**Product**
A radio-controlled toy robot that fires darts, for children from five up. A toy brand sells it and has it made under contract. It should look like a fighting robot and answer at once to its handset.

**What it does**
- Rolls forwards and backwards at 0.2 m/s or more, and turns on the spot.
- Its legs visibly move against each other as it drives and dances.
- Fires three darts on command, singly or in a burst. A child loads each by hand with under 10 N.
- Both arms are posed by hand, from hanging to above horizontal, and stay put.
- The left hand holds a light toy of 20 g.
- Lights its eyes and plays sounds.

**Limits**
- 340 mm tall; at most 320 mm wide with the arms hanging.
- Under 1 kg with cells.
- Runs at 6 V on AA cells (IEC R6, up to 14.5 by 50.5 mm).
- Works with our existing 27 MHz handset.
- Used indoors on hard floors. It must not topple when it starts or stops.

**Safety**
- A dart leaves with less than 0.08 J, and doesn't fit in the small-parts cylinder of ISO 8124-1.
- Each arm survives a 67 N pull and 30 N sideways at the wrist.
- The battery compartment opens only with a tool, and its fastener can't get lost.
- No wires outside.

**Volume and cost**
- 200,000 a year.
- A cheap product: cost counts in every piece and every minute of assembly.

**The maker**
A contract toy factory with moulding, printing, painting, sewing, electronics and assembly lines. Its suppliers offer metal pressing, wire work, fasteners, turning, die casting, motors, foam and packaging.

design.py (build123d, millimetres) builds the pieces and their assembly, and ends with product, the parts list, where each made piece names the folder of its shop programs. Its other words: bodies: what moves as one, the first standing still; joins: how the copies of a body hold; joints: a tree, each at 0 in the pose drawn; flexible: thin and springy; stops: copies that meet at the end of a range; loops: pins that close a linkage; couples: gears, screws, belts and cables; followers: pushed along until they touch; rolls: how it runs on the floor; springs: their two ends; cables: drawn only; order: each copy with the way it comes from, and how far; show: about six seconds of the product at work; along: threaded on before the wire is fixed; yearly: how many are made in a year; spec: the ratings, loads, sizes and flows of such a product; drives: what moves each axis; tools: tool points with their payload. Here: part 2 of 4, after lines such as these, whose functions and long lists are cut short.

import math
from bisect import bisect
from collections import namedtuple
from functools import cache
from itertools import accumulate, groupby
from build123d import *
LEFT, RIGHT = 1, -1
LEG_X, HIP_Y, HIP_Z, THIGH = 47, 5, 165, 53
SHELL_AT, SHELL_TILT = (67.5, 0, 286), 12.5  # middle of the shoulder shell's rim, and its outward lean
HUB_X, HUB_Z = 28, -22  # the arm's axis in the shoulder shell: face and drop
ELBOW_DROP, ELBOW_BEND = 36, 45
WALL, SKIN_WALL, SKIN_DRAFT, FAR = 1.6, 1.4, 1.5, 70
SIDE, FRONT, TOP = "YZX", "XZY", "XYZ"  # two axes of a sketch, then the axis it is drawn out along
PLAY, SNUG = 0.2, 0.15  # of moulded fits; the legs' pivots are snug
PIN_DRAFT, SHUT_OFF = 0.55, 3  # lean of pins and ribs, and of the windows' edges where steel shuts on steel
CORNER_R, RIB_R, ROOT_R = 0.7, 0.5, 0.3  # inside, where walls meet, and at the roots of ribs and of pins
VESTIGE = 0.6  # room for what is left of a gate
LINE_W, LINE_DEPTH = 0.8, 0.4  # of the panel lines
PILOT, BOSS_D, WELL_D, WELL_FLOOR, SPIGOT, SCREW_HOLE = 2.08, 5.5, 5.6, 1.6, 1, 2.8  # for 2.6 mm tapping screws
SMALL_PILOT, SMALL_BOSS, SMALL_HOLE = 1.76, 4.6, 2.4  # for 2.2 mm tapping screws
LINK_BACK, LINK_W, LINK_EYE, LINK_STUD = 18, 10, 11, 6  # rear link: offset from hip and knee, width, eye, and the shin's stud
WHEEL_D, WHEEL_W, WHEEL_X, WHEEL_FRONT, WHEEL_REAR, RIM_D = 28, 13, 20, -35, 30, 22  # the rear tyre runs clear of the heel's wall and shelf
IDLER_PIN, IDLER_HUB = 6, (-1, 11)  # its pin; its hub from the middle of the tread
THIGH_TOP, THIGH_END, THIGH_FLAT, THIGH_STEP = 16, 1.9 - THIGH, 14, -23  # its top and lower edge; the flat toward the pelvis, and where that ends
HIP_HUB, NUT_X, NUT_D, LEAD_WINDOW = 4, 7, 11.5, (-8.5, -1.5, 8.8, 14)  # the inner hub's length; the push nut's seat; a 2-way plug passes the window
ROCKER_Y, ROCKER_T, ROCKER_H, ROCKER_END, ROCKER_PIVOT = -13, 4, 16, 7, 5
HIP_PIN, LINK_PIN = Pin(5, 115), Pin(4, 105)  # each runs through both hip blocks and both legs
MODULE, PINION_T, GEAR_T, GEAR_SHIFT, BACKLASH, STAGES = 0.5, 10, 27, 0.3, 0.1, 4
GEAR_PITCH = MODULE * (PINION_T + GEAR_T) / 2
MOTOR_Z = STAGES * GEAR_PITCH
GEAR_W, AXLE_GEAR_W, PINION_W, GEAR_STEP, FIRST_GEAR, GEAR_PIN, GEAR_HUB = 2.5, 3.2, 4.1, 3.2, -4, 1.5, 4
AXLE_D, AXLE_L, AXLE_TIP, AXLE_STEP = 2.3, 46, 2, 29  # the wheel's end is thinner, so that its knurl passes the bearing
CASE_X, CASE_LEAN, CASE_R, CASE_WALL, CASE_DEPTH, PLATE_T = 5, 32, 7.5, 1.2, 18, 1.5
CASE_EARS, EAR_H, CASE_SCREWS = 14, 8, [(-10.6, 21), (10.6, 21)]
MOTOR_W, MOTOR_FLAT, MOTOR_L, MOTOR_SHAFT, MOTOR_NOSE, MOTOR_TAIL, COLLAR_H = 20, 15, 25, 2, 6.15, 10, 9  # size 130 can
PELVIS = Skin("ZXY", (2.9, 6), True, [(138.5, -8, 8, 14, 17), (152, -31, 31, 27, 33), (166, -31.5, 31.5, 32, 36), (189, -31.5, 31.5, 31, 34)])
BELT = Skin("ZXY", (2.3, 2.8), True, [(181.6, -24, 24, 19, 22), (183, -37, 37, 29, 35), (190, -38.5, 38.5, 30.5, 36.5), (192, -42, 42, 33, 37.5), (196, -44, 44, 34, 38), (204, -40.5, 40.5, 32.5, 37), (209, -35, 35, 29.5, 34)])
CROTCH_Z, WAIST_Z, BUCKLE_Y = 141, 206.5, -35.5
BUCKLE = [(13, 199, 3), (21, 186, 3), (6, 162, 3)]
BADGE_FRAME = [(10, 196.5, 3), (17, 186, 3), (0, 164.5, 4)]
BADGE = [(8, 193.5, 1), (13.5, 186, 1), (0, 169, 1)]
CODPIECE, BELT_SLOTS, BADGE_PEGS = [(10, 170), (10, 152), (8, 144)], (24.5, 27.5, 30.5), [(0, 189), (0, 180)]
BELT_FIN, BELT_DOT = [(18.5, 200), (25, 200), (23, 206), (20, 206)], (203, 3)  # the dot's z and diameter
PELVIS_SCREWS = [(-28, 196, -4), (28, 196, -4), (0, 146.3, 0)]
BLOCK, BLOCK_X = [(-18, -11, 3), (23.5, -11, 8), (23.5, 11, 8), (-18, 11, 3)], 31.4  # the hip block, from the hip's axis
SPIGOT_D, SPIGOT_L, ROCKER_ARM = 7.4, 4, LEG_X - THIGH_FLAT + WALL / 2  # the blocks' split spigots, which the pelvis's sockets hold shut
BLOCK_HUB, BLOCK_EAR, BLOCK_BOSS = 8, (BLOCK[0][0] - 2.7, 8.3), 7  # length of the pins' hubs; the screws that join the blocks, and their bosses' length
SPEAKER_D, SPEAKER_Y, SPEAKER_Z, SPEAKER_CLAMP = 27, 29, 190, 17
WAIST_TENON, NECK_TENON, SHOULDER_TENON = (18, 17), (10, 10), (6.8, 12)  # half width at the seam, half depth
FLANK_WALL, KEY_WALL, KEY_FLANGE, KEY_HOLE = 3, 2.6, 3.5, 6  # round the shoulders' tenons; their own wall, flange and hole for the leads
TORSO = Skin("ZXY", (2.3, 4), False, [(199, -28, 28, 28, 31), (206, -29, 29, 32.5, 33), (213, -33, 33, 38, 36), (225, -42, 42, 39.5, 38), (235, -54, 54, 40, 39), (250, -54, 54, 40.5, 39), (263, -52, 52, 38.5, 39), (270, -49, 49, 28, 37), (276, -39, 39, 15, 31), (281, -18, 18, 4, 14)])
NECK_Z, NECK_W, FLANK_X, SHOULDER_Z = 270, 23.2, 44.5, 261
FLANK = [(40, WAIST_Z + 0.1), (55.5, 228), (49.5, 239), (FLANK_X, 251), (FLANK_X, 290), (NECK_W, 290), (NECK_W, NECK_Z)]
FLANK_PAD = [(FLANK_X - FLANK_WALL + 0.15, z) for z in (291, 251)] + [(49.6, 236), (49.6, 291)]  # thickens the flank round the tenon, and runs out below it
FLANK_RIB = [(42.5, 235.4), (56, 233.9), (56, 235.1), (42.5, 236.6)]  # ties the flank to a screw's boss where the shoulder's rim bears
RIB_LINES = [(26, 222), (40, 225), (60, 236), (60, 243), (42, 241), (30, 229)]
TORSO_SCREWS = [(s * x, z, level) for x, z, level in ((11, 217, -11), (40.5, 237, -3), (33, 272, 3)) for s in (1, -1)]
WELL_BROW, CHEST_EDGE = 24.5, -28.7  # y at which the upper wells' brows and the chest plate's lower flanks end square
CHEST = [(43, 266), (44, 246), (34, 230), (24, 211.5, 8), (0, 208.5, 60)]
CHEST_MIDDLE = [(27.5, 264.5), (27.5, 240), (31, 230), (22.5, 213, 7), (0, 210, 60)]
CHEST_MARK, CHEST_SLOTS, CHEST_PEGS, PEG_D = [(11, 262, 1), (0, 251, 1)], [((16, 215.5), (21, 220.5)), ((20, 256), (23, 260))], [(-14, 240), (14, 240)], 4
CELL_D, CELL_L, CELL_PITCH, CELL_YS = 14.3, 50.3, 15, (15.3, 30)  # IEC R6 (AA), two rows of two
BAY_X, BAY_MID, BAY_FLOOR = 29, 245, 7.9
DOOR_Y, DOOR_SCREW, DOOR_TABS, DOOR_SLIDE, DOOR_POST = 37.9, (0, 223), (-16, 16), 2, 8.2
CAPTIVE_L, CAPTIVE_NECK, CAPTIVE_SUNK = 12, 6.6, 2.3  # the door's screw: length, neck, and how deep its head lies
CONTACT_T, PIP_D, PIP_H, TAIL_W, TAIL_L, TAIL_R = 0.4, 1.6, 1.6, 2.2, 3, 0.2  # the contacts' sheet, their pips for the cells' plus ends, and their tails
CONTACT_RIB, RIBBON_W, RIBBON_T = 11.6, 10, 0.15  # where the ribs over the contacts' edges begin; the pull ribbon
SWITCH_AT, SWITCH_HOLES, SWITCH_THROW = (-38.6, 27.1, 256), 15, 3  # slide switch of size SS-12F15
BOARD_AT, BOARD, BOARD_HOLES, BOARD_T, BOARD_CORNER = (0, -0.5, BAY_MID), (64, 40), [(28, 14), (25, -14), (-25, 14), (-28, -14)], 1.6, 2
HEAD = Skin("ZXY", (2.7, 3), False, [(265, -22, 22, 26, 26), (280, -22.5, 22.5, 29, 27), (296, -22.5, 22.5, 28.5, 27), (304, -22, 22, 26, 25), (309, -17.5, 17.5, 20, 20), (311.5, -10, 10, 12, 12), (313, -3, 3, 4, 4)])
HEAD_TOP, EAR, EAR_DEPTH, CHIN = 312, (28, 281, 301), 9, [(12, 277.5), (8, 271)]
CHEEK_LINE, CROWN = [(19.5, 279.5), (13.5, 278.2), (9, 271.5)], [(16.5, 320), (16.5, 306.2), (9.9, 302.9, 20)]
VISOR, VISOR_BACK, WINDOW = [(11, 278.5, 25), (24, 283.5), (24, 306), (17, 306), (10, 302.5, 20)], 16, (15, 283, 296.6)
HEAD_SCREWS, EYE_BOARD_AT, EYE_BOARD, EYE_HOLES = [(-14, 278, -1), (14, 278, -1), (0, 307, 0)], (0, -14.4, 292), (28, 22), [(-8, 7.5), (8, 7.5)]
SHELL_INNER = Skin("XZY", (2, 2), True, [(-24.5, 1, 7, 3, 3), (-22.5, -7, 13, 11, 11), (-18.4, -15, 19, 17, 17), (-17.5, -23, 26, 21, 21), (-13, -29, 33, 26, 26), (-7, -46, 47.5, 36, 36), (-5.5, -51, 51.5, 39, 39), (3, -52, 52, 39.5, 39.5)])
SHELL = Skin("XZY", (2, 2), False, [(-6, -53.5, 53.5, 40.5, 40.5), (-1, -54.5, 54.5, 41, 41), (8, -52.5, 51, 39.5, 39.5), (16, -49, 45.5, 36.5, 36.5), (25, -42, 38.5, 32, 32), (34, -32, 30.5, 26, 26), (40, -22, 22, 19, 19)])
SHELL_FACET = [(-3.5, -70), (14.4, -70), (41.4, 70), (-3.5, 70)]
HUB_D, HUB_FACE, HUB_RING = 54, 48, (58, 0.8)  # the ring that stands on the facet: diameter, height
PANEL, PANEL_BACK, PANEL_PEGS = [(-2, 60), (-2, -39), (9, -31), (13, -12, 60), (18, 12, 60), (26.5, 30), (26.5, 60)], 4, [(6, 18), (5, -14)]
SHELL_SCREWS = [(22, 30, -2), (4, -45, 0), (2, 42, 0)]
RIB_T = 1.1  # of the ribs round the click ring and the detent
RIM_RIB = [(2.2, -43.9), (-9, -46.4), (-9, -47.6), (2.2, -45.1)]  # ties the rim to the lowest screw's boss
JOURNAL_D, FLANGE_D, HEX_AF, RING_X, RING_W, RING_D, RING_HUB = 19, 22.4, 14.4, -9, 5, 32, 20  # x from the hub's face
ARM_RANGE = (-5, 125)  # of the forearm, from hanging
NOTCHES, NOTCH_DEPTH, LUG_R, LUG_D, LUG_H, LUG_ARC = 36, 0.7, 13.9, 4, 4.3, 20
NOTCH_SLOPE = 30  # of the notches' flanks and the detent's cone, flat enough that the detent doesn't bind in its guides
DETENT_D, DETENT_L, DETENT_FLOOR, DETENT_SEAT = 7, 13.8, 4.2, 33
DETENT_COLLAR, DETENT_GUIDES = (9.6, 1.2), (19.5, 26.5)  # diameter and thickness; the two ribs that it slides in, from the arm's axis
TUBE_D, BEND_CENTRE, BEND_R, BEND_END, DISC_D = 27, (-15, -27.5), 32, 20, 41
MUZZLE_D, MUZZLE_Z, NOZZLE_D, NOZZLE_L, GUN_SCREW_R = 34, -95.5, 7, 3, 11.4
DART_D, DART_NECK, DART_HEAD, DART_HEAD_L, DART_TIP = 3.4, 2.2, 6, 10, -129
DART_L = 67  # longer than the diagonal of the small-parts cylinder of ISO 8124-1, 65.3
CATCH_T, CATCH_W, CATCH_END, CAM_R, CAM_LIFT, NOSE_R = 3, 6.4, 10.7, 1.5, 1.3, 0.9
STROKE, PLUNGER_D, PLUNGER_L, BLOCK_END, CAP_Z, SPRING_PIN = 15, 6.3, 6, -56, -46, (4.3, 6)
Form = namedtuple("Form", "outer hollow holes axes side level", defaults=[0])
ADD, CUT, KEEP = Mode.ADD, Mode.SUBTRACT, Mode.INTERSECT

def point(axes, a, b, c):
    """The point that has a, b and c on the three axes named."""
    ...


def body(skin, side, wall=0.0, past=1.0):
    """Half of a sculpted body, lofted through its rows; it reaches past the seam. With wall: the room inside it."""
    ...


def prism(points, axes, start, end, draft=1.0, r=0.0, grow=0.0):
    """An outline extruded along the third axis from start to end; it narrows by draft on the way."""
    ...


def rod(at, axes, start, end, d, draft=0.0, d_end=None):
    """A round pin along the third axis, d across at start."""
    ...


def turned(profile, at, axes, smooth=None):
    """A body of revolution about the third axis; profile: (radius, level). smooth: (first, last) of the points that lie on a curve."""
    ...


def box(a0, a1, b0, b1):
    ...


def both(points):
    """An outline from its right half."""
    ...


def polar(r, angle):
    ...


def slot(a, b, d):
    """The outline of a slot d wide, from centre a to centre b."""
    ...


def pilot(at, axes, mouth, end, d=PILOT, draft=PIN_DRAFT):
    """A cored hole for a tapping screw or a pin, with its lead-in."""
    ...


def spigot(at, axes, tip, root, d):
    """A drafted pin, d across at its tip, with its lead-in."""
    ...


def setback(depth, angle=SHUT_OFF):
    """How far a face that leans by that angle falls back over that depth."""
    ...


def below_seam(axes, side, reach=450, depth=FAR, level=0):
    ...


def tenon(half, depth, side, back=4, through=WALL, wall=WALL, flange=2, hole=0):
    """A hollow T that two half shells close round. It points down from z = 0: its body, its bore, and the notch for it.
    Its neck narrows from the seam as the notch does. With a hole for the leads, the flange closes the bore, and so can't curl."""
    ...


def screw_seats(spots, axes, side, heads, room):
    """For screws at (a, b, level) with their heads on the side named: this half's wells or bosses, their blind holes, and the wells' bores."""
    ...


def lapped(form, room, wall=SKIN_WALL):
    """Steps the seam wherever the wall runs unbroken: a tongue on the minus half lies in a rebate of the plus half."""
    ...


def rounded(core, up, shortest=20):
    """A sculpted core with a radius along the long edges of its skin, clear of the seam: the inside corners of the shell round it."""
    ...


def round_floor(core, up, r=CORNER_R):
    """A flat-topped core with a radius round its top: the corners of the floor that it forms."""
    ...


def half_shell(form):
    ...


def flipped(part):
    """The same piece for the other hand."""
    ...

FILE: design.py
# ---------------------------------------------------------------- foot drive
def teeth(count, shift, start, end, turn=0.0):
    """An involute spur gear along x; a tooth points along +z unless turned."""
    pitch, angle = MODULE * count / 2, math.radians(20)
    base, root, tip = pitch * math.cos(angle), pitch - MODULE * (1.25 - shift), pitch + MODULE * (1 + shift)
    involute = lambda a: math.tan(a) - a
    half = lambda r: math.degrees((math.pi / 2 + 2 * shift * math.tan(angle) - BACKLASH / 2 / MODULE) / count + involute(angle) - involute(math.acos(min(base / r, 1))))
    foot, edges = max(base, root + 0.1), []
    for k in range(count):
        at = lambda r, way, tooth=k: point(SIDE, *polar(r, 90 + turn + tooth * 360 / count + way * half(r)), start)
        flank = lambda way: [at(r, way) for r in (foot, (2 * foot + tip) / 3, tip)]
        edges += [Edge.make_line(at(root, -1), at(foot, -1)), Edge.make_three_point_arc(*flank(-1)), Edge.make_line(at(tip, -1), at(tip, 1)),
                  Edge.make_three_point_arc(*flank(1)[::-1]), Edge.make_line(at(foot, 1), at(root, 1)), Edge.make_line(at(root, 1), at(root, -1, k + 1))]
    return Solid.extrude(Face(Wire(edges)), (end - start, 0, 0))


def gear_level(k):
    """The outer face of the gear on the k-th axle from the wheel."""
    return FIRST_GEAR - (STAGES - 1 - k) * GEAR_STEP


def make_pinion():
    with BuildPart() as pinion:
        add(teeth(PINION_T, GEAR_SHIFT, 0, -GEAR_W - 2, 180 / PINION_T))
        add(rod((0, 0), SIDE, 1, -6, MOTOR_SHAFT - 0.04), mode=CUT)
    return pinion.part


def make_cluster_gear():
    with BuildPart() as gear:
        add(teeth(GEAR_T, -GEAR_SHIFT, 0, -GEAR_W))
        add(teeth(PINION_T, GEAR_SHIFT, -GEAR_W, -GEAR_W - PINION_W, 180 / PINION_T))
        add(rod((0, 0), SIDE, 1, -8, GEAR_PIN + 0.15), mode=CUT)
    return gear.part


def make_axle_gear():
    with BuildPart() as gear:
        add(teeth(GEAR_T, -GEAR_SHIFT, 0, -AXLE_GEAR_W))
        add(rod((0, 0), SIDE, 0, 4, GEAR_HUB, PIN_DRAFT))
        add(rod((0, 0), SIDE, 5, -8, AXLE_D - 0.03), mode=CUT)
    return gear.part


def shaft_profile(steps, lead):
    """Half the section of a shaft with chamfered ends; steps: (diameter, from, to)."""
    points = [(d / 2, z) for d, *ends in steps for z in ends]
    (r0, z0), (r1, z1) = points[0], points[-1]
    return [(0, z0), (r0 - lead, z0), (r0, z0 + lead), *points[1:-1], (r1, z1 - lead), (r1 - lead, z1), (0, z1)]


AXLE = shaft_profile([(AXLE_D, 0, AXLE_STEP - 0.3), (AXLE_TIP, AXLE_STEP, AXLE_L)], 0.2)


def make_axle():
    """Knurled under gear and wheel; it turns at 150 rpm in greased bores."""
    with BuildPart() as axle:
        add(turned(AXLE, (0, 0), TOP))
    return axle.part


CASE_OUTLINE = slot((0, 0), (0, MOTOR_Z - 2), 2 * CASE_R)


def motor_can(start, end, grow=0.0):
    return rod((0, 0), SIDE, start, end, MOTOR_W + 2 * grow) & prism(box(-MOTOR_FLAT / 2 - grow, MOTOR_FLAT / 2 + grow, -15, 15), SIDE, start, end, 0)


def make_gear_plate():
    """Centres the motor by its nose and keys it in its collar, closes the gear case, and is screwed to the foot by its two ears."""
    ears = [(y, MOTOR_Z) for y in (-CASE_EARS, CASE_EARS)]
    with BuildPart() as plate:
        add([prism(CASE_OUTLINE, SIDE, -PLATE_T, 0, 0, grow=CASE_WALL), prism(slot(*ears, WELL_D + 3.2), SIDE, -PLATE_T, 0, 0), prism(slot(*CASE_SCREWS, 6), SIDE, -PLATE_T, 0, 0)])
        add(prism(box(-MOTOR_FLAT / 2, MOTOR_FLAT / 2, MOTOR_Z - MOTOR_W / 2, MOTOR_Z + MOTOR_W / 2), SIDE, -PLATE_T, COLLAR_H, r=3.5, grow=1.5))
        add([*(rod(at, SIDE, 0, EAR_H, WELL_D + 3, 1) for at in ears), rod((0, 0), SIDE, 0, WHEEL_X - WHEEL_W / 2 - CASE_X - 0.5, 5.2, 1)])
        add([rod((0, k * GEAR_PITCH), SIDE, gear_level(k) + PLAY, -PLATE_T, 3.55, -PIN_DRAFT) for k in (1, 2, 3)])
        add(rod((0, 0), SIDE, gear_level(0) + 4 + PLAY, -PLATE_T, 4.8, -1))
        add(Pos(0, 0, MOTOR_Z) * motor_can(0, 3, SNUG / 2), mode=CUT)
        add(prism(box(-MOTOR_FLAT / 2, MOTOR_FLAT / 2, MOTOR_Z - MOTOR_W / 2, MOTOR_Z + MOTOR_W / 2), SIDE, 3, 12, -1, 3.5, 0.12), mode=CUT)
        add([rod((0, MOTOR_Z), SIDE, -3, 1, MOTOR_NOSE + 0.1), *(rod(at, SIDE, -3, 1, SMALL_HOLE) for at in CASE_SCREWS)], mode=CUT)
        add([*(rod(at, SIDE, EAR_H - WELL_FLOOR, -3, WELL_D, -1) for at in ears), *(rod(at, SIDE, 0, 12, SCREW_HOLE) for at in ears)], mode=CUT)
        add([*(rod((0, 0), SIDE, -PLATE_T, x, AXLE_D + 0.12, -PIN_DRAFT) for x in (-12, 12)), *(rod((0, k * GEAR_PITCH), SIDE, -2, -12, GEAR_PIN + 0.02, -PIN_DRAFT) for k in (1, 2, 3))], mode=CUT)
    return plate.part


def make_gear_case():
    floor = -CASE_DEPTH
    with BuildPart() as case:
        add(prism(CASE_OUTLINE, SIDE, -PLATE_T, floor - CASE_WALL, PIN_DRAFT, grow=CASE_WALL))
        add([rod(at, SIDE, -PLATE_T, -10, SMALL_BOSS + 0.4, 1) for at in CASE_SCREWS])
        add(rod((0, 0), SIDE, floor, floor - 3, 5, 1))
        add(round_floor(prism(CASE_OUTLINE, SIDE, -PLATE_T, floor, PIN_DRAFT), (-1, 0, 0)), mode=CUT)
        add([rod((0, k * GEAR_PITCH), SIDE, gear_level(k) - GEAR_W - PINION_W - PLAY, floor, 3.55, -PIN_DRAFT) for k in (1, 2, 3)])
        add(rod((0, 0), SIDE, gear_level(0) - AXLE_GEAR_W - PLAY, floor, 4.6, -1))
        add([rod((0, 0), SIDE, -10, -25, AXLE_D + PLAY), *(rod((0, k * GEAR_PITCH), SIDE, floor - 0.2, -5, GEAR_PIN + 0.02, -PIN_DRAFT) for k in (1, 2, 3)), *(pilot(at, SIDE, -PLATE_T, -8.5, SMALL_PILOT) for at in CASE_SCREWS)], mode=CUT)
    return case.part


def make_wheel():
    with BuildPart() as wheel:
        with BuildSketch(Plane.XZ) as half_section:
            r, w, bore = RIM_D / 2, WHEEL_W / 2, AXLE_TIP / 2 - 0.015
            half = [(r + 0.1, 0), (r, w), (r - 1.3, w), (r - 1.4, 0.8), (2.7, 0.8), (2.6, w), (bore + 0.3, w), (bore, w - 0.4)]
            Polygon(*half, *((x, -z) for x, z in half[:0:-1]), align=None)
            fillet(half_section.vertices().filter_by(lambda v: 0.5 < abs(v.Y) < 1), CORNER_R)  # both sides of the web
        revolve(axis=Axis.Z)
    return wheel.part


def make_tyre():
    with BuildPart() as tyre:
        with BuildSketch(Plane.XZ) as ring:
            r, w = 0.97 * RIM_D / 2, WHEEL_W / 2  # it is stretched on
            Polygon((r + 0.1, 0), (r, -w), (WHEEL_D / 2, -w), (WHEEL_D / 2, w), (r, w), align=None)
            fillet(ring.vertices().group_by(Axis.X)[-1], 1.5)
        revolve(axis=Axis.Z)
    return tyre.part


def make_idler():
    with BuildPart() as idler:
        with BuildSketch(Plane.XZ) as half_section:
            r, w, bore = WHEEL_D / 2, WHEEL_W / 2, IDLER_PIN / 2 + 0.01
            half = [(r, 0), (r - 0.08, w - 1.2), (r - 1, w), (r - 1.9, w), (r - 2, 1)]
            Polygon(*half, (bore + 1.7, 1), (bore + 1.6, IDLER_HUB[1]), (bore + 0.12, IDLER_HUB[1]), (bore, 0), (bore, IDLER_HUB[0]), *((x, -z) for x, z in half[:0:-1]), align=None)
            fillet(half_section.vertices().filter_by(lambda v: 0.5 < abs(v.Y) < 2 and v.X > bore + 1), CORNER_R)  # both sides of the web
        revolve(axis=Axis.Z)
    return idler.part


def make_drive_motor():
    with BuildPart() as motor:
        add([motor_can(0, MOTOR_L), rod((0, 0), SIDE, MOTOR_L, MOTOR_L + 2, MOTOR_TAIL), rod((0, 0), SIDE, -1.6, 0, MOTOR_NOSE)])
        add([prism(box(-1, 1, z - 0.2, z + 0.2), SIDE, MOTOR_L, MOTOR_L + 2, 0) for z in (-7.5, 7.5)])
        add(rod((0, 0), SIDE, -2, 22, MOTOR_SHAFT + 0.06), mode=CUT)
    return motor.part


def make_drive_rotor():
    with BuildPart() as rotor:
        add(rod((0, 0), SIDE, -9.5, 21.9, MOTOR_SHAFT))
    return rotor.part


# ---------------------------------------------------------------- pelvis
SPEAKER_SCREWS = [(s * SPEAKER_CLAMP, SPEAKER_Z) for s in (1, -1)]


def hip_place(side):
    return Pos(0, HIP_Y, HIP_Z) * Rot(Y=0 if side == LEFT else 180)


@cache
def pelvis_form(side):
    """Side -1 is the front half."""
    height = lambda wall: prism(box(-60, 60, CROTCH_Z + wall, WAIST_Z - wall), FRONT, 0, side * FAR, 0.6)
    collars = [prism(box(s * 31.2, s * (LEG_X - THIGH_FLAT - 0.3), HIP_Z + 10.9, HIP_Z + 18.2), FRONT, 0, side * 4) for s in (LEFT, RIGHT)]  # they hide the motors' leads between pelvis and thigh, and run up into the belt
    with BuildPart() as outer:
        add(body(BELT, side, past=1.3))
        if side < 0:
            add(prism(both([(20, 215), (17, 199.5)]), FRONT, -28.5, -FAR, -2), mode=CUT)
            add([body(BELT, side, -0.9, 0.5) & prism([(s * x, z) for x, z in BELT_FIN], FRONT, -20, -40) for s in (1, -1)])
            add(rod((0, BELT_DOT[0]), FRONT, -28, -28.5 - LINE_DEPTH, BELT_DOT[1], 10))
            add([prism(slot((s * x, 193), (s * (x - 1.5), 198.5), 1.3), FRONT, -20, -40, -1) - body(BELT, side, 0.6, 2) for x in BELT_SLOTS for s in (1, -1)], mode=CUT)
            add(body(PELVIS, side, -1.3, 0.5) & prism(both(CODPIECE), FRONT, 0, -40))
        add([body(PELVIS, side), *collars])
        if side < 0:
            add(prism(both(BUCKLE), FRONT, -24, BUCKLE_Y + 1.4, 8, grow=1))
            add(prism(both(BADGE_FRAME), FRONT, -30, BUCKLE_Y - 0.6, 5))
            add(prism(both(BADGE), FRONT, BUCKLE_Y, -FAR, -2, grow=VESTIGE), mode=CUT)
        add(height(0), mode=KEEP)
    with BuildPart() as room:
        add(body(BELT, side, SKIN_WALL, 2.3))
        if side < 0:
            add(prism(both([(21.6, 215), (18.4, 197.9)]), FRONT, WALL - 28.5, -FAR, -2), mode=CUT)
        add(body(PELVIS, side, SKIN_WALL, 2))
        if side < 0:
            add(prism(both(BUCKLE), FRONT, -20, BUCKLE_Y + 3, 3, grow=-1.3))
        add(height(WALL), mode=KEEP)
        if side > 0:
            fillet(room.faces().sort_by(Axis.Z)[-1].edges().sort_by(Axis.Y)[-1], CORNER_R)  # under the waist
    bosses, pilots, holes = screw_seats(PELVIS_SCREWS, FRONT, side, 1, room.part)
    socket, half, corner = HIP_Y + BLOCK[side > 0][0] + side * 0.1, BLOCK[2][1] + 0.1, BLOCK[side > 0][2] + 0.1
    edge = [(0, half + setback(abs(socket) - corner)), (socket, half - setback(corner), corner)]  # the window closes on the hip block's corners
    window = [(y, HIP_Z + way * z, *r) for way in (1, -1) for y, z, *r in edge[::way]]
    with BuildPart() as hollow:
        add(room.part)
        add(below_seam(FRONT, side))
        add(Pos(0, 0, WAIST_Z) * tenon(*WAIST_TENON, side)[2])
        add([prism(window, SIDE, s * 20, s * 35, 0) & prism(box(-33.5, 33.5, CROTCH_Z, WAIST_Z), FRONT, 0, side * 40, SHUT_OFF) for s in (LEFT, RIGHT)])
        add(collars, mode=CUT)  # they hang down past the window's edge, to just over the hip block
        add([prism(box(s * 26, s * 34, HIP_Z + 10, HIP_Z + LEAD_WINDOW[3] + 0.5), FRONT, 0, side * 2.5, SHUT_OFF) for s in (1, -1)])  # the motors' leads come in here
        add([*bosses, prism(box(-2.2, 2.2, CROTCH_Z, PELVIS_SCREWS[2][1] - 1.5), FRONT, 0, side * 30, -PIN_DRAFT), rod((0, HIP_Z), FRONT, socket, side * FAR, SPIGOT_D + 2.8, -PIN_DRAFT)], mode=CUT)
        add(pilot((0, HIP_Z), FRONT, socket, side * FAR, SPIGOT_D + SNUG) & room.part)
        if side > 0:
            add([rod((0, SPEAKER_Z), FRONT, SPEAKER_Y - 1.8, FAR, SPEAKER_D + 2.6, -1) & prism(box(s * 9, s * 20, SPEAKER_Z - 11, SPEAKER_Z + 11), FRONT, 20, FAR, -1) for s in (1, -1)], mode=CUT)
            add([rod(at, FRONT, SPEAKER_Y - 2, FAR, BOSS_D, -1) for at in SPEAKER_SCREWS], mode=CUT)
            add(rod((0, SPEAKER_Z), FRONT, 20, SPEAKER_Y, SPEAKER_D + 0.6, 1))
            add(rod((0, SPEAKER_Z), FRONT, 20, FAR, SPEAKER_D - 2.4, 1) & room.part)
            add([pilot(at, FRONT, SPEAKER_Y - 2, SPEAKER_Y + 4.6) for at in SPEAKER_SCREWS])
        add(pilots)
    if side > 0:
        holes += [prism(slot((x, SPEAKER_Z - h), (x, SPEAKER_Z + h), 1.8), FRONT, SPEAKER_Y + 0.5, 42, -1) for x, h in ((-8, 5), (-4, 8), (0, 9), (4, 8), (8, 5))]
    else:
        holes += [rod(at, FRONT, BUCKLE_Y + 4, BUCKLE_Y - 1, 3.05, -1) for at in BADGE_PEGS]
    return lapped(Form(outer.part, hollow.part, holes, FRONT, side), room.part)


def make_pelvis_front():
    return half_shell(pelvis_form(-1))


def make_pelvis_back():
    return half_shell(pelvis_form(1))


def make_badge():
    with BuildPart() as badge:
        add(prism(both(BADGE), FRONT, BUCKLE_Y, BUCKLE_Y - 1.6, 15))
        add([rod(at, FRONT, BUCKLE_Y, BUCKLE_Y + 3, 3, 1) for at in BADGE_PEGS])
    return badge.part

@cache
def hip_block_form():
    """Two of these, rim to rim, dowelled by the pins and screwed by their ears, carry both legs; x from the middle, y and z from the hip's axis."""
    face, pins = LEG_X - THIGH_FLAT - 0.15, (((0, 0), HIP_PIN), ((LINK_BACK, 0), LINK_PIN))
    front, back, behind, (ear_y, ear_z) = BLOCK[0][0], BLOCK[1][0], ROCKER_Y + ROCKER_T / 2, BLOCK_EAR
    with BuildPart() as outer:
        add(prism(BLOCK, SIDE, 0, BLOCK_X, PIN_DRAFT))
        add([spigot((0, 0), FRONT, y + way * SPIGOT_L, y - way, SPIGOT_D - 0.1) for y, way in ((front, -1), (back, 1))])
        add([*(rod(at, SIDE, BLOCK_X, face, pin.d + 3.4, 1) for at, pin in pins), prism(box(-15, 15, 9, 10.4), SIDE, BLOCK_X, face, 1), prism(box(-15, 15, -10.4, -9), SIDE, BLOCK_X, face, 1)])
        add([prism(slot((ear_y, z), (front, z), SMALL_BOSS + 0.4), SIDE, 0, length) for z, length in ((ear_z, WELL_FLOOR), (-ear_z, BLOCK_BOSS))])
    with BuildPart() as room:
        add(prism(BLOCK, SIDE, 0, BLOCK_X - WALL, PIN_DRAFT, grow=-WALL))
        add(prism(box(behind + 0.5, behind + 1.8, -11, 11), SIDE, 0, BLOCK_X, -PIN_DRAFT), mode=CUT)  # carries the rocker's rear trunnion
        fillet(room.edges().filter_by(lambda e: (e @ 0.5).X > 1 and abs((e @ 0.5).Y - behind - 1) < 1.5 and abs((e % 0.5).X) > 0.9), 2 * CORNER_R)
        fillet(room.edges().group_by(Axis.X)[-1], CORNER_R)
    with BuildPart() as hollow:
        add([room.part, below_seam(SIDE, 1)])
        add([rod(at, SIDE, face - BLOCK_HUB, BLOCK_X, pin.d + 3.2, -PIN_DRAFT) for at, pin in pins], mode=CUT)
        add([prism(web, SIDE, face - BLOCK_HUB + 1, BLOCK_X, -PIN_DRAFT) for web in (box(-0.6, 0.6, -11, 11), box(LINK_BACK, back, -2.6, 2.6))], mode=CUT)
        add([pilot(at, SIDE, face - BLOCK_HUB, face + 0.5, pin.d + 0.25) for at, pin in pins])
        add([rod((0, 0), FRONT, behind + 3, front - 1.2, ROCKER_PIVOT + SNUG), *(rod((0, 0), FRONT, y - way * 2, y + way * 6, SPIGOT_D - 3.2) for y, way in ((front, -1), (back, 1)))])
        add([rod((ear_y, ear_z), SIDE, -1, WELL_FLOOR + 0.5, SMALL_HOLE), pilot((ear_y, -ear_z), SIDE, 0, BLOCK_BOSS - 1.1, SMALL_PILOT)])
    window = prism(box(ROCKER_Y - ROCKER_T / 2 - 0.15, behind + 0.15, -ROCKER_END / 2 - 2.1, ROCKER_END / 2 + 2.1), SIDE, BLOCK_X - 2, BLOCK_X + 1, -1, 1)
    return Form(outer.part, hollow.part, [window], SIDE, 1)


def make_hip_block():
    return half_shell(hip_block_form())


def make_rocker():
    """Lifts one thigh's nose as it lowers the other's, so the legs swing against each other. An I-beam, borne on both sides."""
    web, t = BLOCK_X - WALL - 0.6, ROCKER_T / 2
    half = [(4, ROCKER_H / 2), (web, ROCKER_END / 2 + 0.1), (web, -ROCKER_END / 2 - 0.1), (4, -ROCKER_H / 2)]
    with BuildPart() as rocker:
        add(rod((0, 0), SIDE, -ROCKER_ARM - 2.5, ROCKER_ARM + 2.5, ROCKER_END) & prism(box(-40, 40, -t, t), TOP, -5, 5, 0))
        chamfer(rocker.edges().filter_by(GeomType.CIRCLE), 0.6)
        add([prism(both(half), FRONT, 0, side * t) for side in (1, -1)])
        add([prism([(s * x, z) for x, z in half], FRONT, side * 0.8, side * (t + 1), -1, 1, -WALL) for s in (1, -1) for side in (1, -1)], mode=CUT)
        add([spigot((0, 0), FRONT, tip, 0, ROCKER_PIVOT - 0.05) for tip in (BLOCK[0][0] - 1 - ROCKER_Y, t + 2.6)])
        add(rod((0, 0), FRONT, -8, 8, 2), mode=CUT)
    return rocker.part


def make_speaker():
    with BuildPart() as speaker:
        add(turned([(0, -0.5), (SPEAKER_D / 2 - 1.5, -0.5), (SPEAKER_D / 2 - 1.5, 0), (SPEAKER_D / 2, 0), (SPEAKER_D / 2, -2), (11, -2), (7, -3.5), (7, -5.5), (0, -5.5)], (0, 0), FRONT))
    return speaker.part


# ---------------------------------------------------------------- torso
def shoulder_tenon_place(side):
    return Pos(side * (FLANK_X + 0.1), 0, SHOULDER_Z) * Rot(Y=side * 90)


BAY_Z, ROWS = (BAY_MID - CELL_PITCH, BAY_MID + CELL_PITCH), (-CELL_PITCH / 2, CELL_PITCH / 2)
BAY = box(-BAY_X, BAY_X, *BAY_Z)
DOOR_FOOT = [(5.3, DOOR_SCREW[1] - 5.3, 4.5), (5.3, BAY_Z[0] - 1.2, 1), (BAY_X + 1.2, BAY_Z[0] - 1.2, 2)]
DOOR = both([*DOOR_FOOT, (BAY_X + 1.2, BAY_Z[1] + 1.2, 2)])
DOOR_SEAT = DOOR_Y + WALL - CAPTIVE_SUNK - CAPTIVE_NECK  # where the door's post meets its boss
# Both cells of a stack point the same way, so that the lower one swings out by its plus end. Seen from the cells, each end wall has its pips on the left and its springs on the right.
# A contact stands on the bay's floor (y = 0) at the end wall named, with x from the wall's middle; its tail goes through the floor.
Contact = namedtuple("Contact", "wall outline tail pips springs")
LOWER, UPPER = (y - BAY_FLOOR for y in CELL_YS)
PAD_HALF, EDGE = 3.8, CELL_PITCH - 0.3
NEAR, STEM, LOW, HIGH = ROWS[1] - PAD_HALF, TAIL_W - EDGE, LOWER + PAD_HALF, UPPER - PAD_HALF
STALK = [(-EDGE, UPPER + PAD_HALF), (-EDGE, 0), (STEM, 0), (STEM, HIGH)]
BRIDGE = Contact(1, [(ROWS[0] - PAD_HALF, LOW), (ROWS[0] - PAD_HALF, 0), (EDGE, 0), (EDGE, LOW)], 0, [LOWER], [LOWER])
UPPER_BRIDGE = Contact(1, [*STALK, (EDGE, HIGH), (EDGE, UPPER + PAD_HALF)], STEM - TAIL_W / 2, [UPPER], [UPPER])
MINUS_END = Contact(-1, [(NEAR, LOW), (NEAR, 0), (EDGE, 0), (EDGE, LOW)], ROWS[1], [], [LOWER])
CROSS = Contact(-1, [(ROWS[0] - PAD_HALF, LOW), (ROWS[0] - PAD_HALF, 0), (-NEAR, 0), (-NEAR, LOWER), (ROWS[1], HIGH), (EDGE, HIGH), (EDGE, UPPER + PAD_HALF), (NEAR, UPPER + PAD_HALF), (NEAR, UPPER), (ROWS[0], LOW)], ROWS[0], [LOWER], [UPPER])
PLUS_END = Contact(-1, [*STALK, (-NEAR, HIGH), (-NEAR, UPPER + PAD_HALF)], STEM - TAIL_W / 2, [UPPER], [])
CONTACTS = {"Bridge contact": BRIDGE, "Upper bridge contact": UPPER_BRIDGE, "End contact": MINUS_END, "Cross contact": CROSS, "Upper end contact": PLUS_END}
TAIL_DROP = WALL + TAIL_R + CONTACT_T / 2  # to the middle of a tail's bent end
PLUS_X = BAY_X - CONTACT_T - PIP_H  # where the cells' plus ends lie
CELL_SPRING = dict(wire=0.5, outer=5.5, active_coils=3.5, free_length=9, fitted_length=PLUS_X - CELL_L + BAY_X - CONTACT_T)
SWITCH_SCREWS = [(SWITCH_AT[0], SWITCH_AT[2] + s * SWITCH_HOLES / 2) for s in (1, -1)]
BOARD_SCREWS = [(x, BOARD_AT[2] + z) for x, z in BOARD_HOLES]


@cache
def torso_form(side):
    """Side -1 is the front half; the back carries the battery bay."""
    waist = [Pos(0, 0, WAIST_Z + 0.1) * s for s in tenon(*WAIST_TENON, side)]
    pocket = slot(DOOR_SCREW, (DOOR_SCREW[0], DOOR_SCREW[1] - DOOR_SLIDE), DOOR_POST + PLAY)
    with BuildPart() as outer:
        add(body(TORSO, side))
        if side < 0:
            add([body(TORSO, side, -0.9, 0.5) & prism([(s * x, z) for x, z in RIB_LINES], FRONT, 0, -50) for s in (1, -1)])
        add(prism(both(FLANK), FRONT, 0, side * FAR, 0.6), mode=KEEP)
        if side > 0:
            add([prism(box(-BAY_X - 3.2, BAY_X + 3.2, BAY_Z[0] - 5, BAY_Z[1] + 3.8), FRONT, 0, DOOR_Y + WALL, 0.6, 4), prism(pocket, FRONT, 30, DOOR_Y + WALL, 0.6, grow=2.5)])
        add(waist[0])
    with BuildPart() as room:
        add(body(TORSO, side, SKIN_WALL, 2))
        add(prism(both(FLANK), FRONT, 0, side * FAR, 0.6, grow=-WALL), mode=KEEP)
        add([prism([(s * x, z) for x, z in FLANK_PAD], FRONT, 0, side * FAR, -PIN_DRAFT) for s in (1, -1)], mode=CUT)
        if side > 0:
            add(prism(BAY, FRONT, BAY_FLOOR - WALL, FAR, -PIN_DRAFT, 0.3, WALL), mode=CUT)
        add(rounded(room.part, (0, side, 0), 20 if side > 0 else 40), mode=Mode.REPLACE)
        if side > 0:
            add(prism(pocket, FRONT, DOOR_SEAT - WALL, FAR, -1, grow=1.4), mode=CUT)
    bosses, pilots, holes = screw_seats(TORSO_SCREWS, FRONT, side, 1, room.part)
    with BuildPart() as hollow:
        add([room.part, below_seam(FRONT, side), waist[1]])
        add([Pos(0, 0, NECK_Z) * tenon(*NECK_TENON, side)[2], *(shoulder_tenon_place(s) * tenon(*SHOULDER_TENON, side, through=FLANK_WALL)[2] for s in (LEFT, RIGHT))])
        add(bosses, mode=CUT)
        add([prism([(s * x, z) for x, z in FLANK_RIB], FRONT, min(side, 0) * 3.2, side * 40, -PIN_DRAFT) for s in (1, -1)], mode=CUT)
        if side < 0:  # ribs tie the two long bosses to each other and to the waist
            x, z, _ = TORSO_SCREWS[0]
            add([prism(rib, FRONT, -WAIST_TENON[1], -40, -PIN_DRAFT) for rib in (box(-x, x, z - 0.6, z + 0.6), *(box(s * x - 0.6, s * x + 0.6, WAIST_Z + 1, z) for s in (1, -1)))], mode=CUT)
        if side > 0:
            add([*(rod(at, FRONT, BOARD_AT[1], BAY_FLOOR, SMALL_BOSS, -1) for at in BOARD_SCREWS), *(rod(at, FRONT, SWITCH_AT[1], FAR, SMALL_BOSS, -1) for at in SWITCH_SCREWS), rod(DOOR_SCREW, FRONT, DOOR_SEAT - 7.4, DOOR_SEAT, BOSS_D, -1)], mode=CUT)
            add([*(pilot(at, FRONT, BOARD_AT[1], BAY_FLOOR - 1.2, SMALL_PILOT) for at in BOARD_SCREWS), *(pilot(at, FRONT, SWITCH_AT[1], SWITCH_AT[1] + 6.5, SMALL_PILOT) for at in SWITCH_SCREWS)])
            add([prism(box(x - 3.15, x + 3.15, BAY_Z[1] - 0.15, BAY_Z[1] + 2.25), FRONT, DOOR_Y, BAY_FLOOR - 3, -SHUT_OFF) for x in DOOR_TABS])  # windows under the door's hooks
        add(pilots)
    if side < 0:
        return lapped(Form(outer.part, hollow.part, [*holes, *(rod(at, FRONT, -35, -45, PEG_D + 0.1, -1) for at in CHEST_PEGS)], FRONT, side), room.part)
    with BuildPart() as bay:
        add(prism(BAY, FRONT, BAY_FLOOR, FAR, -PIN_DRAFT, 0.3))
        add([prism(DOOR, FRONT, DOOR_Y, FAR, 0, grow=PLAY), Pos(0, 0, -DOOR_SLIDE) * prism(both([*DOOR_FOOT, (BAY_X + 1.2, BAY_Z[0] + 5)]), FRONT, DOOR_Y, FAR, 0, grow=PLAY)])
        add([prism(box(x - 2.6, x + 2.6, BAY_Z[1] + 0.3, BAY_Z[1] + 2.5), FRONT, DOOR_Y, DOOR_Y + WALL, 2) for x in DOOR_TABS], mode=CUT)  # the lips over the hooks
        add([prism(box(s * (RIBBON_W / 2 + 1), s * (BAY_X - 4), BAY_MID - 0.6, BAY_MID + 0.6), FRONT, BAY_FLOOR, BAY_FLOOR + 4) for s in (1, -1)], mode=CUT)
        add([prism(box(s * (BAY_X - 2.7), s * (BAY_X - 1), BAY_MID + t * CONTACT_RIB, BAY_MID + t * (CELL_PITCH + 1)), FRONT, BAY_FLOOR, DOOR_Y - 1, PIN_DRAFT) for s in (1, -1) for t in (1, -1)], mode=CUT)  # the contacts slide in behind these
        add([prism(box(c.wall * BAY_X, c.wall * (BAY_X - 1), *(BAY_MID + c.wall * c.tail + s * (TAIL_W / 2 + 0.1) for s in (1, -1))), FRONT, BAY_FLOOR, BAY_FLOOR - 2.2, 0) for c in CONTACTS.values()])
        add([prism(pocket, FRONT, DOOR_SEAT, DOOR_Y + 0.5, -1), pilot(DOOR_SCREW, FRONT, DOOR_SEAT, DOOR_SEAT - 6.2), *holes])
        add([prism(slot((x, z), (x + math.copysign(1.3, x), z + 4), 4.4), FRONT, WELL_BROW, FAR, -1) for x, z, _ in TORSO_SCREWS[-2:]])  # squares off the thin brow of the upper wells
    knob = prism(box(SWITCH_AT[0] - 1.8, SWITCH_AT[0] + 1.8, SWITCH_AT[2] - 3.3, SWITCH_AT[2] + 3.3), FRONT, SWITCH_AT[1] + 1, 45, -2, 0.5)
    return lapped(Form(outer.part, hollow.part, [*bay.solids(), knob], FRONT, side), room.part)


def make_torso_front():
    return half_shell(torso_form(-1))


def make_torso_back():
    return half_shell(torso_form(1))


def peg_through(at, skin_y, d=PEG_D):
    """A hollow peg from a panel's back through the wall that it lies on."""
    return rod(at, FRONT, skin_y + 4, skin_y - 4, d - 0.1, -PIN_DRAFT) - rod(at, FRONT, skin_y + 5, skin_y - 5, d - 2, PIN_DRAFT)


@cache
def chest_plate_form():
    with BuildPart() as outer:
        add(body(TORSO, -1, -2.7, 0.4))
        add(prism(both(CHEST_MIDDLE), FRONT, -20, -50), mode=KEEP)
        add([prism(both(CHEST_MARK), FRONT, -30, -50, -2), *(prism(slot((s * a[0], a[1]), (s * b[0], b[1]), 1.6), FRONT, -30, -50, -1) for a, b in CHEST_SLOTS for s in (1, -1))], mode=CUT)
        add(body(TORSO, -1, -1.7, 0.7) & prism(both(CHEST), FRONT, -5, -50))
    with BuildPart() as hollow:
        add([body(TORSO, -1, -0.05), below_seam(FRONT, -1)])
        add([prism([(s * x, z) for x, z in RIB_LINES], FRONT, 0, -50, SHUT_OFF, grow=1.6) for s in (1, -1)])
        add(prism(box(-35, 35, WAIST_Z, RIB_LINES[0][1] + 4), FRONT, 0, CHEST_EDGE, SHUT_OFF))
        add([peg_through(at, -39.5) for at in CHEST_PEGS], mode=CUT)
    return Form(outer.part, hollow.part, [], FRONT, -1)


def make_chest_plate():
    return half_shell(chest_plate_form())


def make_battery_door():
    """Its screw is captive: the thread backs out into the post, and can't pass the hole under the head."""
    top, seat = DOOR_Y + WALL, DOOR_Y + WALL - CAPTIVE_SUNK
    with BuildPart() as door:
        add(prism(DOOR, FRONT, DOOR_Y, top, 2))
        for x in DOOR_TABS:
            add([prism(box(x - 2.8, x + 2.8, BAY_Z[1] - 1.7, BAY_Z[1] - 0.1), FRONT, DOOR_Y, DOOR_Y - 1.5, 0), prism(box(x - 2.8, x + 2.8, BAY_Z[1] - 0.1, BAY_Z[1] + 1.8), FRONT, DOOR_Y - 0.15, DOOR_Y - 1.5, 0)])
            add(prism(box(x - 3, x + 3, BAY_Z[1] - 0.1, BAY_Z[1] + 3), FRONT, DOOR_Y - 0.15, DOOR_Y + 2, 0), mode=CUT)
        add(turned([(0, DOOR_Y), (DOOR_POST / 2, DOOR_Y), (DOOR_POST / 2 - 0.1, seat - 1.4), (3.2, seat - 1.4), (3.1, DOOR_SEAT), (0, DOOR_SEAT)], DOOR_SCREW, FRONT))
        add([rod(DOOR_SCREW, FRONT, seat, top + 1, WELL_D, -1), rod(DOOR_SCREW, FRONT, seat, seat - 2, 2.3), rod(DOOR_SCREW, FRONT, seat - 1.2, DOOR_SEAT - 1, SCREW_HOLE, -1)], mode=CUT)
    return door.part


def contact(sizes, bent=True):
    """A flat plate, with a pip pressed up for each plus end. Its tail is bent over behind the bay's floor after fitting."""
    middle = TAIL_R + CONTACT_T / 2
    pip = lambda y, z: rod((ROWS[0], y), TOP, z, z + PIP_H, PIP_D + 2 * PIP_H, d_end=PIP_D)
    with BuildPart() as plate:
        add(prism(sizes.outline, TOP, 0, CONTACT_T, 0))
        with BuildSketch(Plane.YZ.offset(sizes.tail - TAIL_W / 2)):
            with BuildLine():
                if bent:
                    FilletPolyline((0, CONTACT_T / 2), (-TAIL_DROP, CONTACT_T / 2), (-TAIL_DROP, CONTACT_T / 2 - TAIL_L), radius=middle)
                else:
                    Line((0, CONTACT_T / 2), (-TAIL_DROP - TAIL_L + middle * (2 - math.pi / 2), CONTACT_T / 2))
            trace(line_width=CONTACT_T)
        extrude(amount=TAIL_W)
        for y in sizes.pips:
            add(pip(y, CONTACT_T))
            add(pip(y, 0), mode=CUT)
    return plate.part


def make_bridge_contact():
    return contact(BRIDGE)


def make_upper_bridge_contact():
    return contact(UPPER_BRIDGE)


def make_cross_contact():
    return contact(CROSS)


def make_end_contact():
    return contact(MINUS_END)


def make_upper_end_contact():
    return contact(PLUS_END)


def make_cell_spring():
    return coil(*(CELL_SPRING[k] for k in ("outer", "wire", "fitted_length")))


def make_pull_ribbon():
    """Glued to one side of the bay, it runs under the lower cells and ends on the upper ones."""
    t, top = RIBBON_T / 2, CELL_YS[1] + CELL_D / 2 + RIBBON_T
    with BuildPart() as ribbon:
        with BuildSketch(Plane.YZ):
            with BuildLine():
                FilletPolyline((sum(CELL_YS) / 2, BAY_Z[1] - t), (BAY_FLOOR + t, BAY_Z[1] - t), (BAY_FLOOR + t, BAY_Z[0] + t), (top, BAY_Z[0] + t), (top, BAY_Z[1] - 3), radius=3)
            trace(line_width=RIBBON_T)
        extrude(amount=RIBBON_W / 2, both=True)
    return ribbon.part


def make_cell():
    with BuildPart() as cell:
        Cylinder(CELL_D / 2, CELL_L - 1.2, align=(Align.CENTER, Align.CENTER, Align.MIN))
        chamfer(cell.edges().filter_by(GeomType.CIRCLE), 0.4)
        Cylinder(2.55, CELL_L, align=(Align.CENTER, Align.CENTER, Align.MIN))
    return cell.part


def make_power_switch():
    """Its face lies at y = 0."""
    with BuildPart() as switch:
        add([prism(box(-2.8, 2.8, -9.75, 9.75), FRONT, 0, -0.5, 0), prism(box(-2.8, 2.8, -5.2, 5.2), FRONT, 0, -5.5, 0), *(prism(box(-0.7, 0.7, z - 0.2, z + 0.2), FRONT, -5.5, -8.5, 0) for z in (-3, 0, 3))])
        add([prism(box(-1.55, 1.55, -1.5 - SWITCH_THROW / 2, 1.5 + SWITCH_THROW / 2), FRONT, 0, -3, 0), *(rod((0, s * SWITCH_HOLES / 2), FRONT, 0, -1, SMALL_HOLE) for s in (1, -1))], mode=CUT)
    return switch.part


def make_switch_knob():
    with BuildPart() as knob:
        add(prism(box(-1.5, 1.5, -1.5, 1.5), FRONT, -2.95, 10, 0))
    return knob.part


def bare_board(size, holes):
    with BuildPart() as board:
        with BuildSketch():
            RectangleRounded(*size, BOARD_CORNER)
            with Locations(holes):
                Circle(SMALL_HOLE / 2, mode=CUT)
        extrude(amount=BOARD_T)
    return board.part


def make_main_board():
    return bare_board(BOARD, BOARD_HOLES)


def make_eye_board():
    return bare_board(EYE_BOARD, EYE_HOLES)


# ---------------------------------------------------------------- head
EYE_SCREWS = [(x, EYE_BOARD_AT[2] + z) for x, z in EYE_HOLES]


@cache
def head_form(side):
    """Side -1 is the face."""
    neck = [Pos(0, 0, NECK_Z + 0.1) * s for s in tenon(*NECK_TENON, side)]
    height = lambda wall: prism(box(-40, 40, NECK_Z + 0.1 + wall, HEAD_TOP - wall), FRONT, 0, side * FAR, 0.6)
    ears = box(-EAR[0], EAR[0], *EAR[1:])
    with BuildPart() as outer:
        if side < 0:
            add(body(HEAD, side, -0.9, 0.5) & prism(both(CHIN), FRONT, 0, -40))
            add([prism(slot((-w, z), (w, z), 1.1), FRONT, -20, -40, -1) for w, z in ((4, 275.5), (2.5, 273.2))], mode=CUT)
        add([body(HEAD, side), prism(ears, FRONT, 0, side * EAR_DEPTH, 9, 3.5)])
        add(body(HEAD, side, -LINE_DEPTH, 0.7) & prism(both(CROWN), FRONT, 0, side * 40))
        if side < 0:
            floor = body(HEAD, side, LINE_DEPTH, 1.5)
            add([prism(slot((s * a[0], a[1]), (s * b[0], b[1]), LINE_W), FRONT, -12, -40, -PIN_DRAFT) - floor for a, b in zip(CHEEK_LINE, CHEEK_LINE[1:]) for s in (1, -1)], mode=CUT)
        add(height(0), mode=KEEP)
        add(neck[0])
    with BuildPart() as room:
        add([body(HEAD, side, SKIN_WALL, 2), prism(ears, FRONT, 0, side * (EAR_DEPTH - WALL), 9, 3.5, -WALL)])
        add(height(WALL), mode=KEEP)
    bosses, pilots, holes = screw_seats(HEAD_SCREWS, FRONT, side, 1, room.part)
    with BuildPart() as hollow:
        add([room.part, below_seam(FRONT, side), neck[1]])
        add([*bosses, prism(box(-2.2, 2.2, HEAD_SCREWS[2][1] + 1.5, HEAD_TOP), FRONT, 0, side * 30, -PIN_DRAFT)], mode=CUT)
        if side < 0:
            add([rod(at, FRONT, EYE_BOARD_AT[1] - BOARD_T, -FAR, SMALL_BOSS, -1) for at in EYE_SCREWS], mode=CUT)
            add([pilot(at, FRONT, EYE_BOARD_AT[1] - BOARD_T, -23.5, SMALL_PILOT) for at in EYE_SCREWS])
        add(pilots)
    if side < 0:
        holes.append(prism(box(-WINDOW[0], WINDOW[0], *WINDOW[1:]), FRONT, -15, -35, -1, 2))
    return lapped(Form(outer.part, hollow.part, holes, FRONT, side), room.part)


def make_head_front():
    return half_shell(head_form(-1))


def make_head_back():
    return half_shell(head_form(1))


@cache
def visor_form():
    """Two ribs on its back locate it in the face's window."""
    with BuildPart() as outer:
        add(body(HEAD, -1, -1.4, 0.5))
        add(prism(both(VISOR), FRONT, -5, -40), mode=KEEP)
    with BuildPart() as hollow:
        add([body(HEAD, -1, -0.05), below_seam(FRONT, -1, level=VISOR_BACK)])
        add([prism(box(-WINDOW[0] + 3, WINDOW[0] - 3, *z), FRONT, -24.5, -35, -PIN_DRAFT) for z in ((WINDOW[1] + 0.05, WINDOW[1] + 1.1), (WINDOW[2] - 1.1, WINDOW[2] - 0.05))], mode=CUT)
    return Form(outer.part, hollow.part, [], FRONT, -1, VISOR_BACK)


def make_visor():
    return half_shell(visor_form())


# ---------------------------------------------------------------- shoulder
def shell_place(side):
    return Pos(side * SHELL_AT[0], *SHELL_AT[1:]) * Rot(Y=side * SHELL_TILT)


RING_MID = HUB_X + RING_X - RING_W / 2


@cache
def shell_form(side):
    """Side -1 is the front half, under the panel."""
    hub, at_torso = (0, HUB_Z), shell_place(LEFT).inverse() * shoulder_tenon_place(LEFT)
    beyond_facet = [(x + out, z) for out, ends in ((-HUB_RING[1], SHELL_FACET[1:3]), (10, SHELL_FACET[2:0:-1])) for x, z in ends]
    key = [at_torso * s for s in tenon(*SHOULDER_TENON, side, 9, FLANK_WALL, KEY_WALL, KEY_FLANGE, KEY_HOLE)]
    with BuildPart() as outer:
        add(body(SHELL, side))
        add(prism(SHELL_FACET, FRONT, 0, side * FAR, 0.6), mode=KEEP)
        add(prism(beyond_facet, FRONT, 0, side * FAR, -0.6) - rod(hub, SIDE, 0, 50, HUB_RING[0]), mode=CUT)
        add(body(SHELL_INNER, side, past=1.3))
        add(turned([(0, 8), (HUB_D / 2 - 1, 8), (HUB_D / 2, HUB_X - 9), (HUB_D / 2 - 1, HUB_X - 2), (HUB_FACE / 2, HUB_X - 0.7), (0, HUB_X)], hub, SIDE))
        add([key[0], at_torso * prism(box(-9.5, 8.2, 0.1, 10), FRONT, 0, side * (SHOULDER_TENON[1] + 1.7), 0.6)])
    with BuildPart() as room:
        add(body(SHELL, side, SKIN_WALL, 2))
        add(prism([(x - HUB_RING[1] * (x > 0), z) for x, z in SHELL_FACET], FRONT, 0, side * FAR, 0.6, grow=-SKIN_WALL), mode=KEEP)
        add(rounded(room.part, (0, side, 0)), mode=Mode.REPLACE)
        dish = body(SHELL_INNER, side, SKIN_WALL, 2.3)
        add(dish.fillet(2 * CORNER_R, dish.edges().filter_by(GeomType.BSPLINE).filter_by(Plane.YZ).sort_by(Axis.X)[-2:-1]))  # round the dish's rim
        add(turned([(0, 9), (HUB_D / 2 - 3, 9), (HUB_D / 2 - 1.7, HUB_X - 9), (HUB_D / 2 - 2.6, HUB_X - 3), (HUB_FACE / 2 - 0.6, HUB_X - 2.3), (0, HUB_X - 1.6)], hub, SIDE))
    bosses, pilots, holes = screw_seats(SHELL_SCREWS, FRONT, side, 1, room.part)
    wall_x = HUB_X + RING_X - RING_W - PLAY - 0.3
    stop_x, stop_z = HUB_X + RING_X + 0.6, polar(LUG_R, ELBOW_BEND - ARM_RANGE[side < 0] - 90 + side * LUG_ARC)[1] + LUG_D / 2 + 0.04
    # One comb of ribs: the ring's bearing wall, the spine, the detent's two guides, its spring's seat, and the rib that backs the seat.
    spine, back, seat = wall_x - 2.9, RING_MID - 1, DETENT_SEAT + 1.3
    guides = [p for z in DETENT_GUIDES for p in ((spine, z), (RING_MID + 5.6, z), (RING_MID + 5.6, z + RIB_T), (spine, z + RIB_T))]
    comb = [(wall_x - RIB_T, -32), (wall_x, -32), (wall_x, 13), (spine, 13), *guides, (spine, DETENT_SEAT), (HUB_X + 4, DETENT_SEAT), (HUB_X + 4, seat),
            (back, seat), (back, FAR), (back - RIB_T, FAR), (back - RIB_T, seat), (spine - RIB_T, seat), (spine - RIB_T, 13 - RIB_T), (wall_x - RIB_T, 13 - RIB_T)]
    with BuildPart() as hollow:
        add(room.part)
        add(prism([(x, HUB_Z + z) for x, z in comb], FRONT, -side * 5, side * 45, -PIN_DRAFT, grow=-setback(5, PIN_DRAFT)), mode=CUT)
        fillet(hollow.edges(Select.LAST).filter_by(lambda e: (e @ 0.5).Y * side > 3), RIB_R)
        add([below_seam(FRONT, side), key[1]])
        # The upper guide and the seat reach past the seam in the back half, so that it keeps the sprung detent by its collar before the arm is in.
        for z0, z1 in ((DETENT_GUIDES[1], DETENT_GUIDES[1] + RIB_T), (DETENT_SEAT, seat)):
            fork = box(RING_MID - 5.6, RING_MID + 5.6, HUB_Z + z0, HUB_Z + z1)
            add(prism(fork, FRONT, 0, -DETENT_D / 2, PIN_DRAFT) if side > 0 else prism(fork, FRONT, 0, -DETENT_D / 2 - SNUG, 1, grow=0.3), mode=CUT if side > 0 else ADD)
        if side > 0:
            add(prism(box(RING_MID - DETENT_D / 2 - 0.15, RING_MID + DETENT_D / 2 + 0.15, HUB_Z + DETENT_GUIDES[1] - 1, HUB_Z + DETENT_GUIDES[1] + 2), FRONT, 0, -5, -1))
        add(prism([(x, HUB_Z + stop_z + z) for x, z in ((stop_x, 0), (HUB_X, 0), (HUB_X, 2.4), (stop_x + 2, 2.4), (stop_x + 2, 12), (stop_x, 12))], FRONT, side * (FLANGE_D / 2 + 0.3), side * 45, -PIN_DRAFT), mode=CUT)  # the arm's stop, with its gusset
        add(rod(hub, SIDE, HUB_X - 2.5, HUB_X + 1, JOURNAL_D + 0.3) & prism(box(0, HUB_X + 0.8, -FAR, 0), FRONT, 0, side * HUB_D, SHUT_OFF))
        add([rod(hub, SIDE, wall_x - 2, wall_x + 1, RING_HUB + 0.3), rod((RING_MID, 0), TOP, HUB_Z + 18, HUB_Z + 31, DETENT_D + 0.3)])
        add([*bosses, prism(RIM_RIB, FRONT, 0, side * 30, -PIN_DRAFT)], mode=CUT)
        add(pilots)
    if side < 0:
        holes += [rod(at, FRONT, -30, -45, PEG_D + 0.05, -PIN_DRAFT) for at in PANEL_PEGS]
    return lapped(Form(outer.part, hollow.part, holes, FRONT, side), room.part)


@cache
def make_left_shoulder_front():
    return half_shell(shell_form(-1))


@cache
def make_left_shoulder_back():
    return half_shell(shell_form(1))


def make_right_shoulder_front():
    return flipped(make_left_shoulder_front())


def make_right_shoulder_back():
    return flipped(make_left_shoulder_back())


@cache
def panel_form():
    top = [(-10, -1), (0, -PANEL_BACK), (26, -18), (40, -18), (40, 5), (-10, 5)]  # its upper edge, seen from above
    with BuildPart() as outer:
        add(body(SHELL, -1, -1.25, 0.5))
        add(prism(PANEL, FRONT, 0, -50), mode=KEEP)
    with BuildPart() as hollow:
        add([body(SHELL, -1, -0.05), below_seam(FRONT, -1), prism(top, TOP, 0, 75, 0)])
        add([peg_through(at, -37.5) for at in PANEL_PEGS], mode=CUT)
    return Form(outer.part, hollow.part, [], FRONT, -1)


@cache
def make_left_shoulder_panel():
    return half_shell(panel_form())


def make_right_shoulder_panel():
    return flipped(make_left_shoulder_panel())


def hexagon(flats):
    return [polar(flats / math.sqrt(3), 90 + 60 * k) for k in range(6)]


def make_click_ring():
    """Sits on the upper arm's hexagon; its notches take the detent and its lug meets the stops."""
    r, pitch = RING_D / 2, 360 / NOTCHES
    mouth = math.degrees(setback(NOTCH_DEPTH, 90 - NOTCH_SLOPE) / r)
    with BuildPart() as ring:
        add(prism([polar(*p) for k in range(NOTCHES) for p in ((r, k * pitch - mouth), (r - NOTCH_DEPTH, k * pitch), (r, k * pitch + mouth))], SIDE, 0, -RING_W, 0))
        add(rod((0, 0), SIDE, -RING_W + 2, -RING_W, 2 * r - 5.4, -1), mode=CUT)
        add(rod((0, 0), SIDE, -2, -RING_W + 2, 2 * r - 5.5, -1), mode=CUT)
        add([rod((0, 0), SIDE, -2, -RING_W, RING_HUB + 2, 1), rod((0, 0), SIDE, -RING_W, -RING_W - 3, RING_HUB), prism(slot(*(polar(LUG_R, a - 90) for a in (-LUG_ARC, LUG_ARC)), LUG_D), SIDE, 0, LUG_H, PIN_DRAFT)])
        add(prism(hexagon(HEX_AF + 0.1), SIDE, 0, -9, -PIN_DRAFT), mode=CUT)
    return ring.part


def make_detent():
    r, collar, under = DETENT_D / 2, DETENT_COLLAR[0] / 2, DETENT_L - DETENT_COLLAR[1]
    cone = [(x, setback(x, NOTCH_SLOPE)) for x in (0.3, r - 0.1)]
    with BuildPart() as detent:
        add(turned([(0, 0.15), *cone, (r, under), (collar, under), (collar, DETENT_L), (r - 0.9, DETENT_L), (r - 1, DETENT_FLOOR), (1.2, DETENT_FLOOR), (1, 2.2), (0, 2)], (0, 0), TOP))
    return detent.part


def coil(outer, wire, length):
    with BuildPart() as spring:
        with BuildSketch():
            Circle(outer / 2)
            Circle(outer / 2 - wire, mode=CUT)
        extrude(amount=length)
    return spring.part


DETENT_TIP = RING_D / 2 - NOTCH_DEPTH + 0.03
DETENT_SPRING = dict(wire=0.6, outer=4.8, active_coils=11, free_length=20, fitted_length=DETENT_SEAT - DETENT_TIP - DETENT_FLOOR)
COCKED = CAP_Z - DART_TIP - DART_L - PLUNGER_L
FIRING_SPRING = dict(wire=0.5, outer=6, active_coils=12.5, free_length=COCKED + STROKE + 1.5, fitted_length=COCKED)
CATCH_SPRING = dict(wire=0.25, outer=2.8, active_coils=6, free_length=6.5, fitted_length=MUZZLE_D / 2 - WALL - 0.3 - CATCH_END)


def make_detent_spring():
    return coil(*(DETENT_SPRING[k] for k in ("outer", "wire", "fitted_length")))


def make_firing_spring():
    return coil(*(FIRING_SPRING[k] for k in ("outer", "wire", "fitted_length")))


def make_catch_spring():
    return coil(*(CATCH_SPRING[k] for k in ("outer", "wire", "fitted_length")))

# ---------------------------------------------------------------- upper arm
TUBE_END = Vector(BEND_CENTRE[0] + polar(BEND_R, BEND_END)[0], 0, BEND_CENTRE[1] + polar(BEND_R, BEND_END)[1])
TUBE_WAY = Vector(polar(1, BEND_END)[1], 0, -polar(1, BEND_END)[0])
ELBOW = TUBE_END + TUBE_WAY * ((-ELBOW_DROP - TUBE_END.Z) / TUBE_WAY.Z)
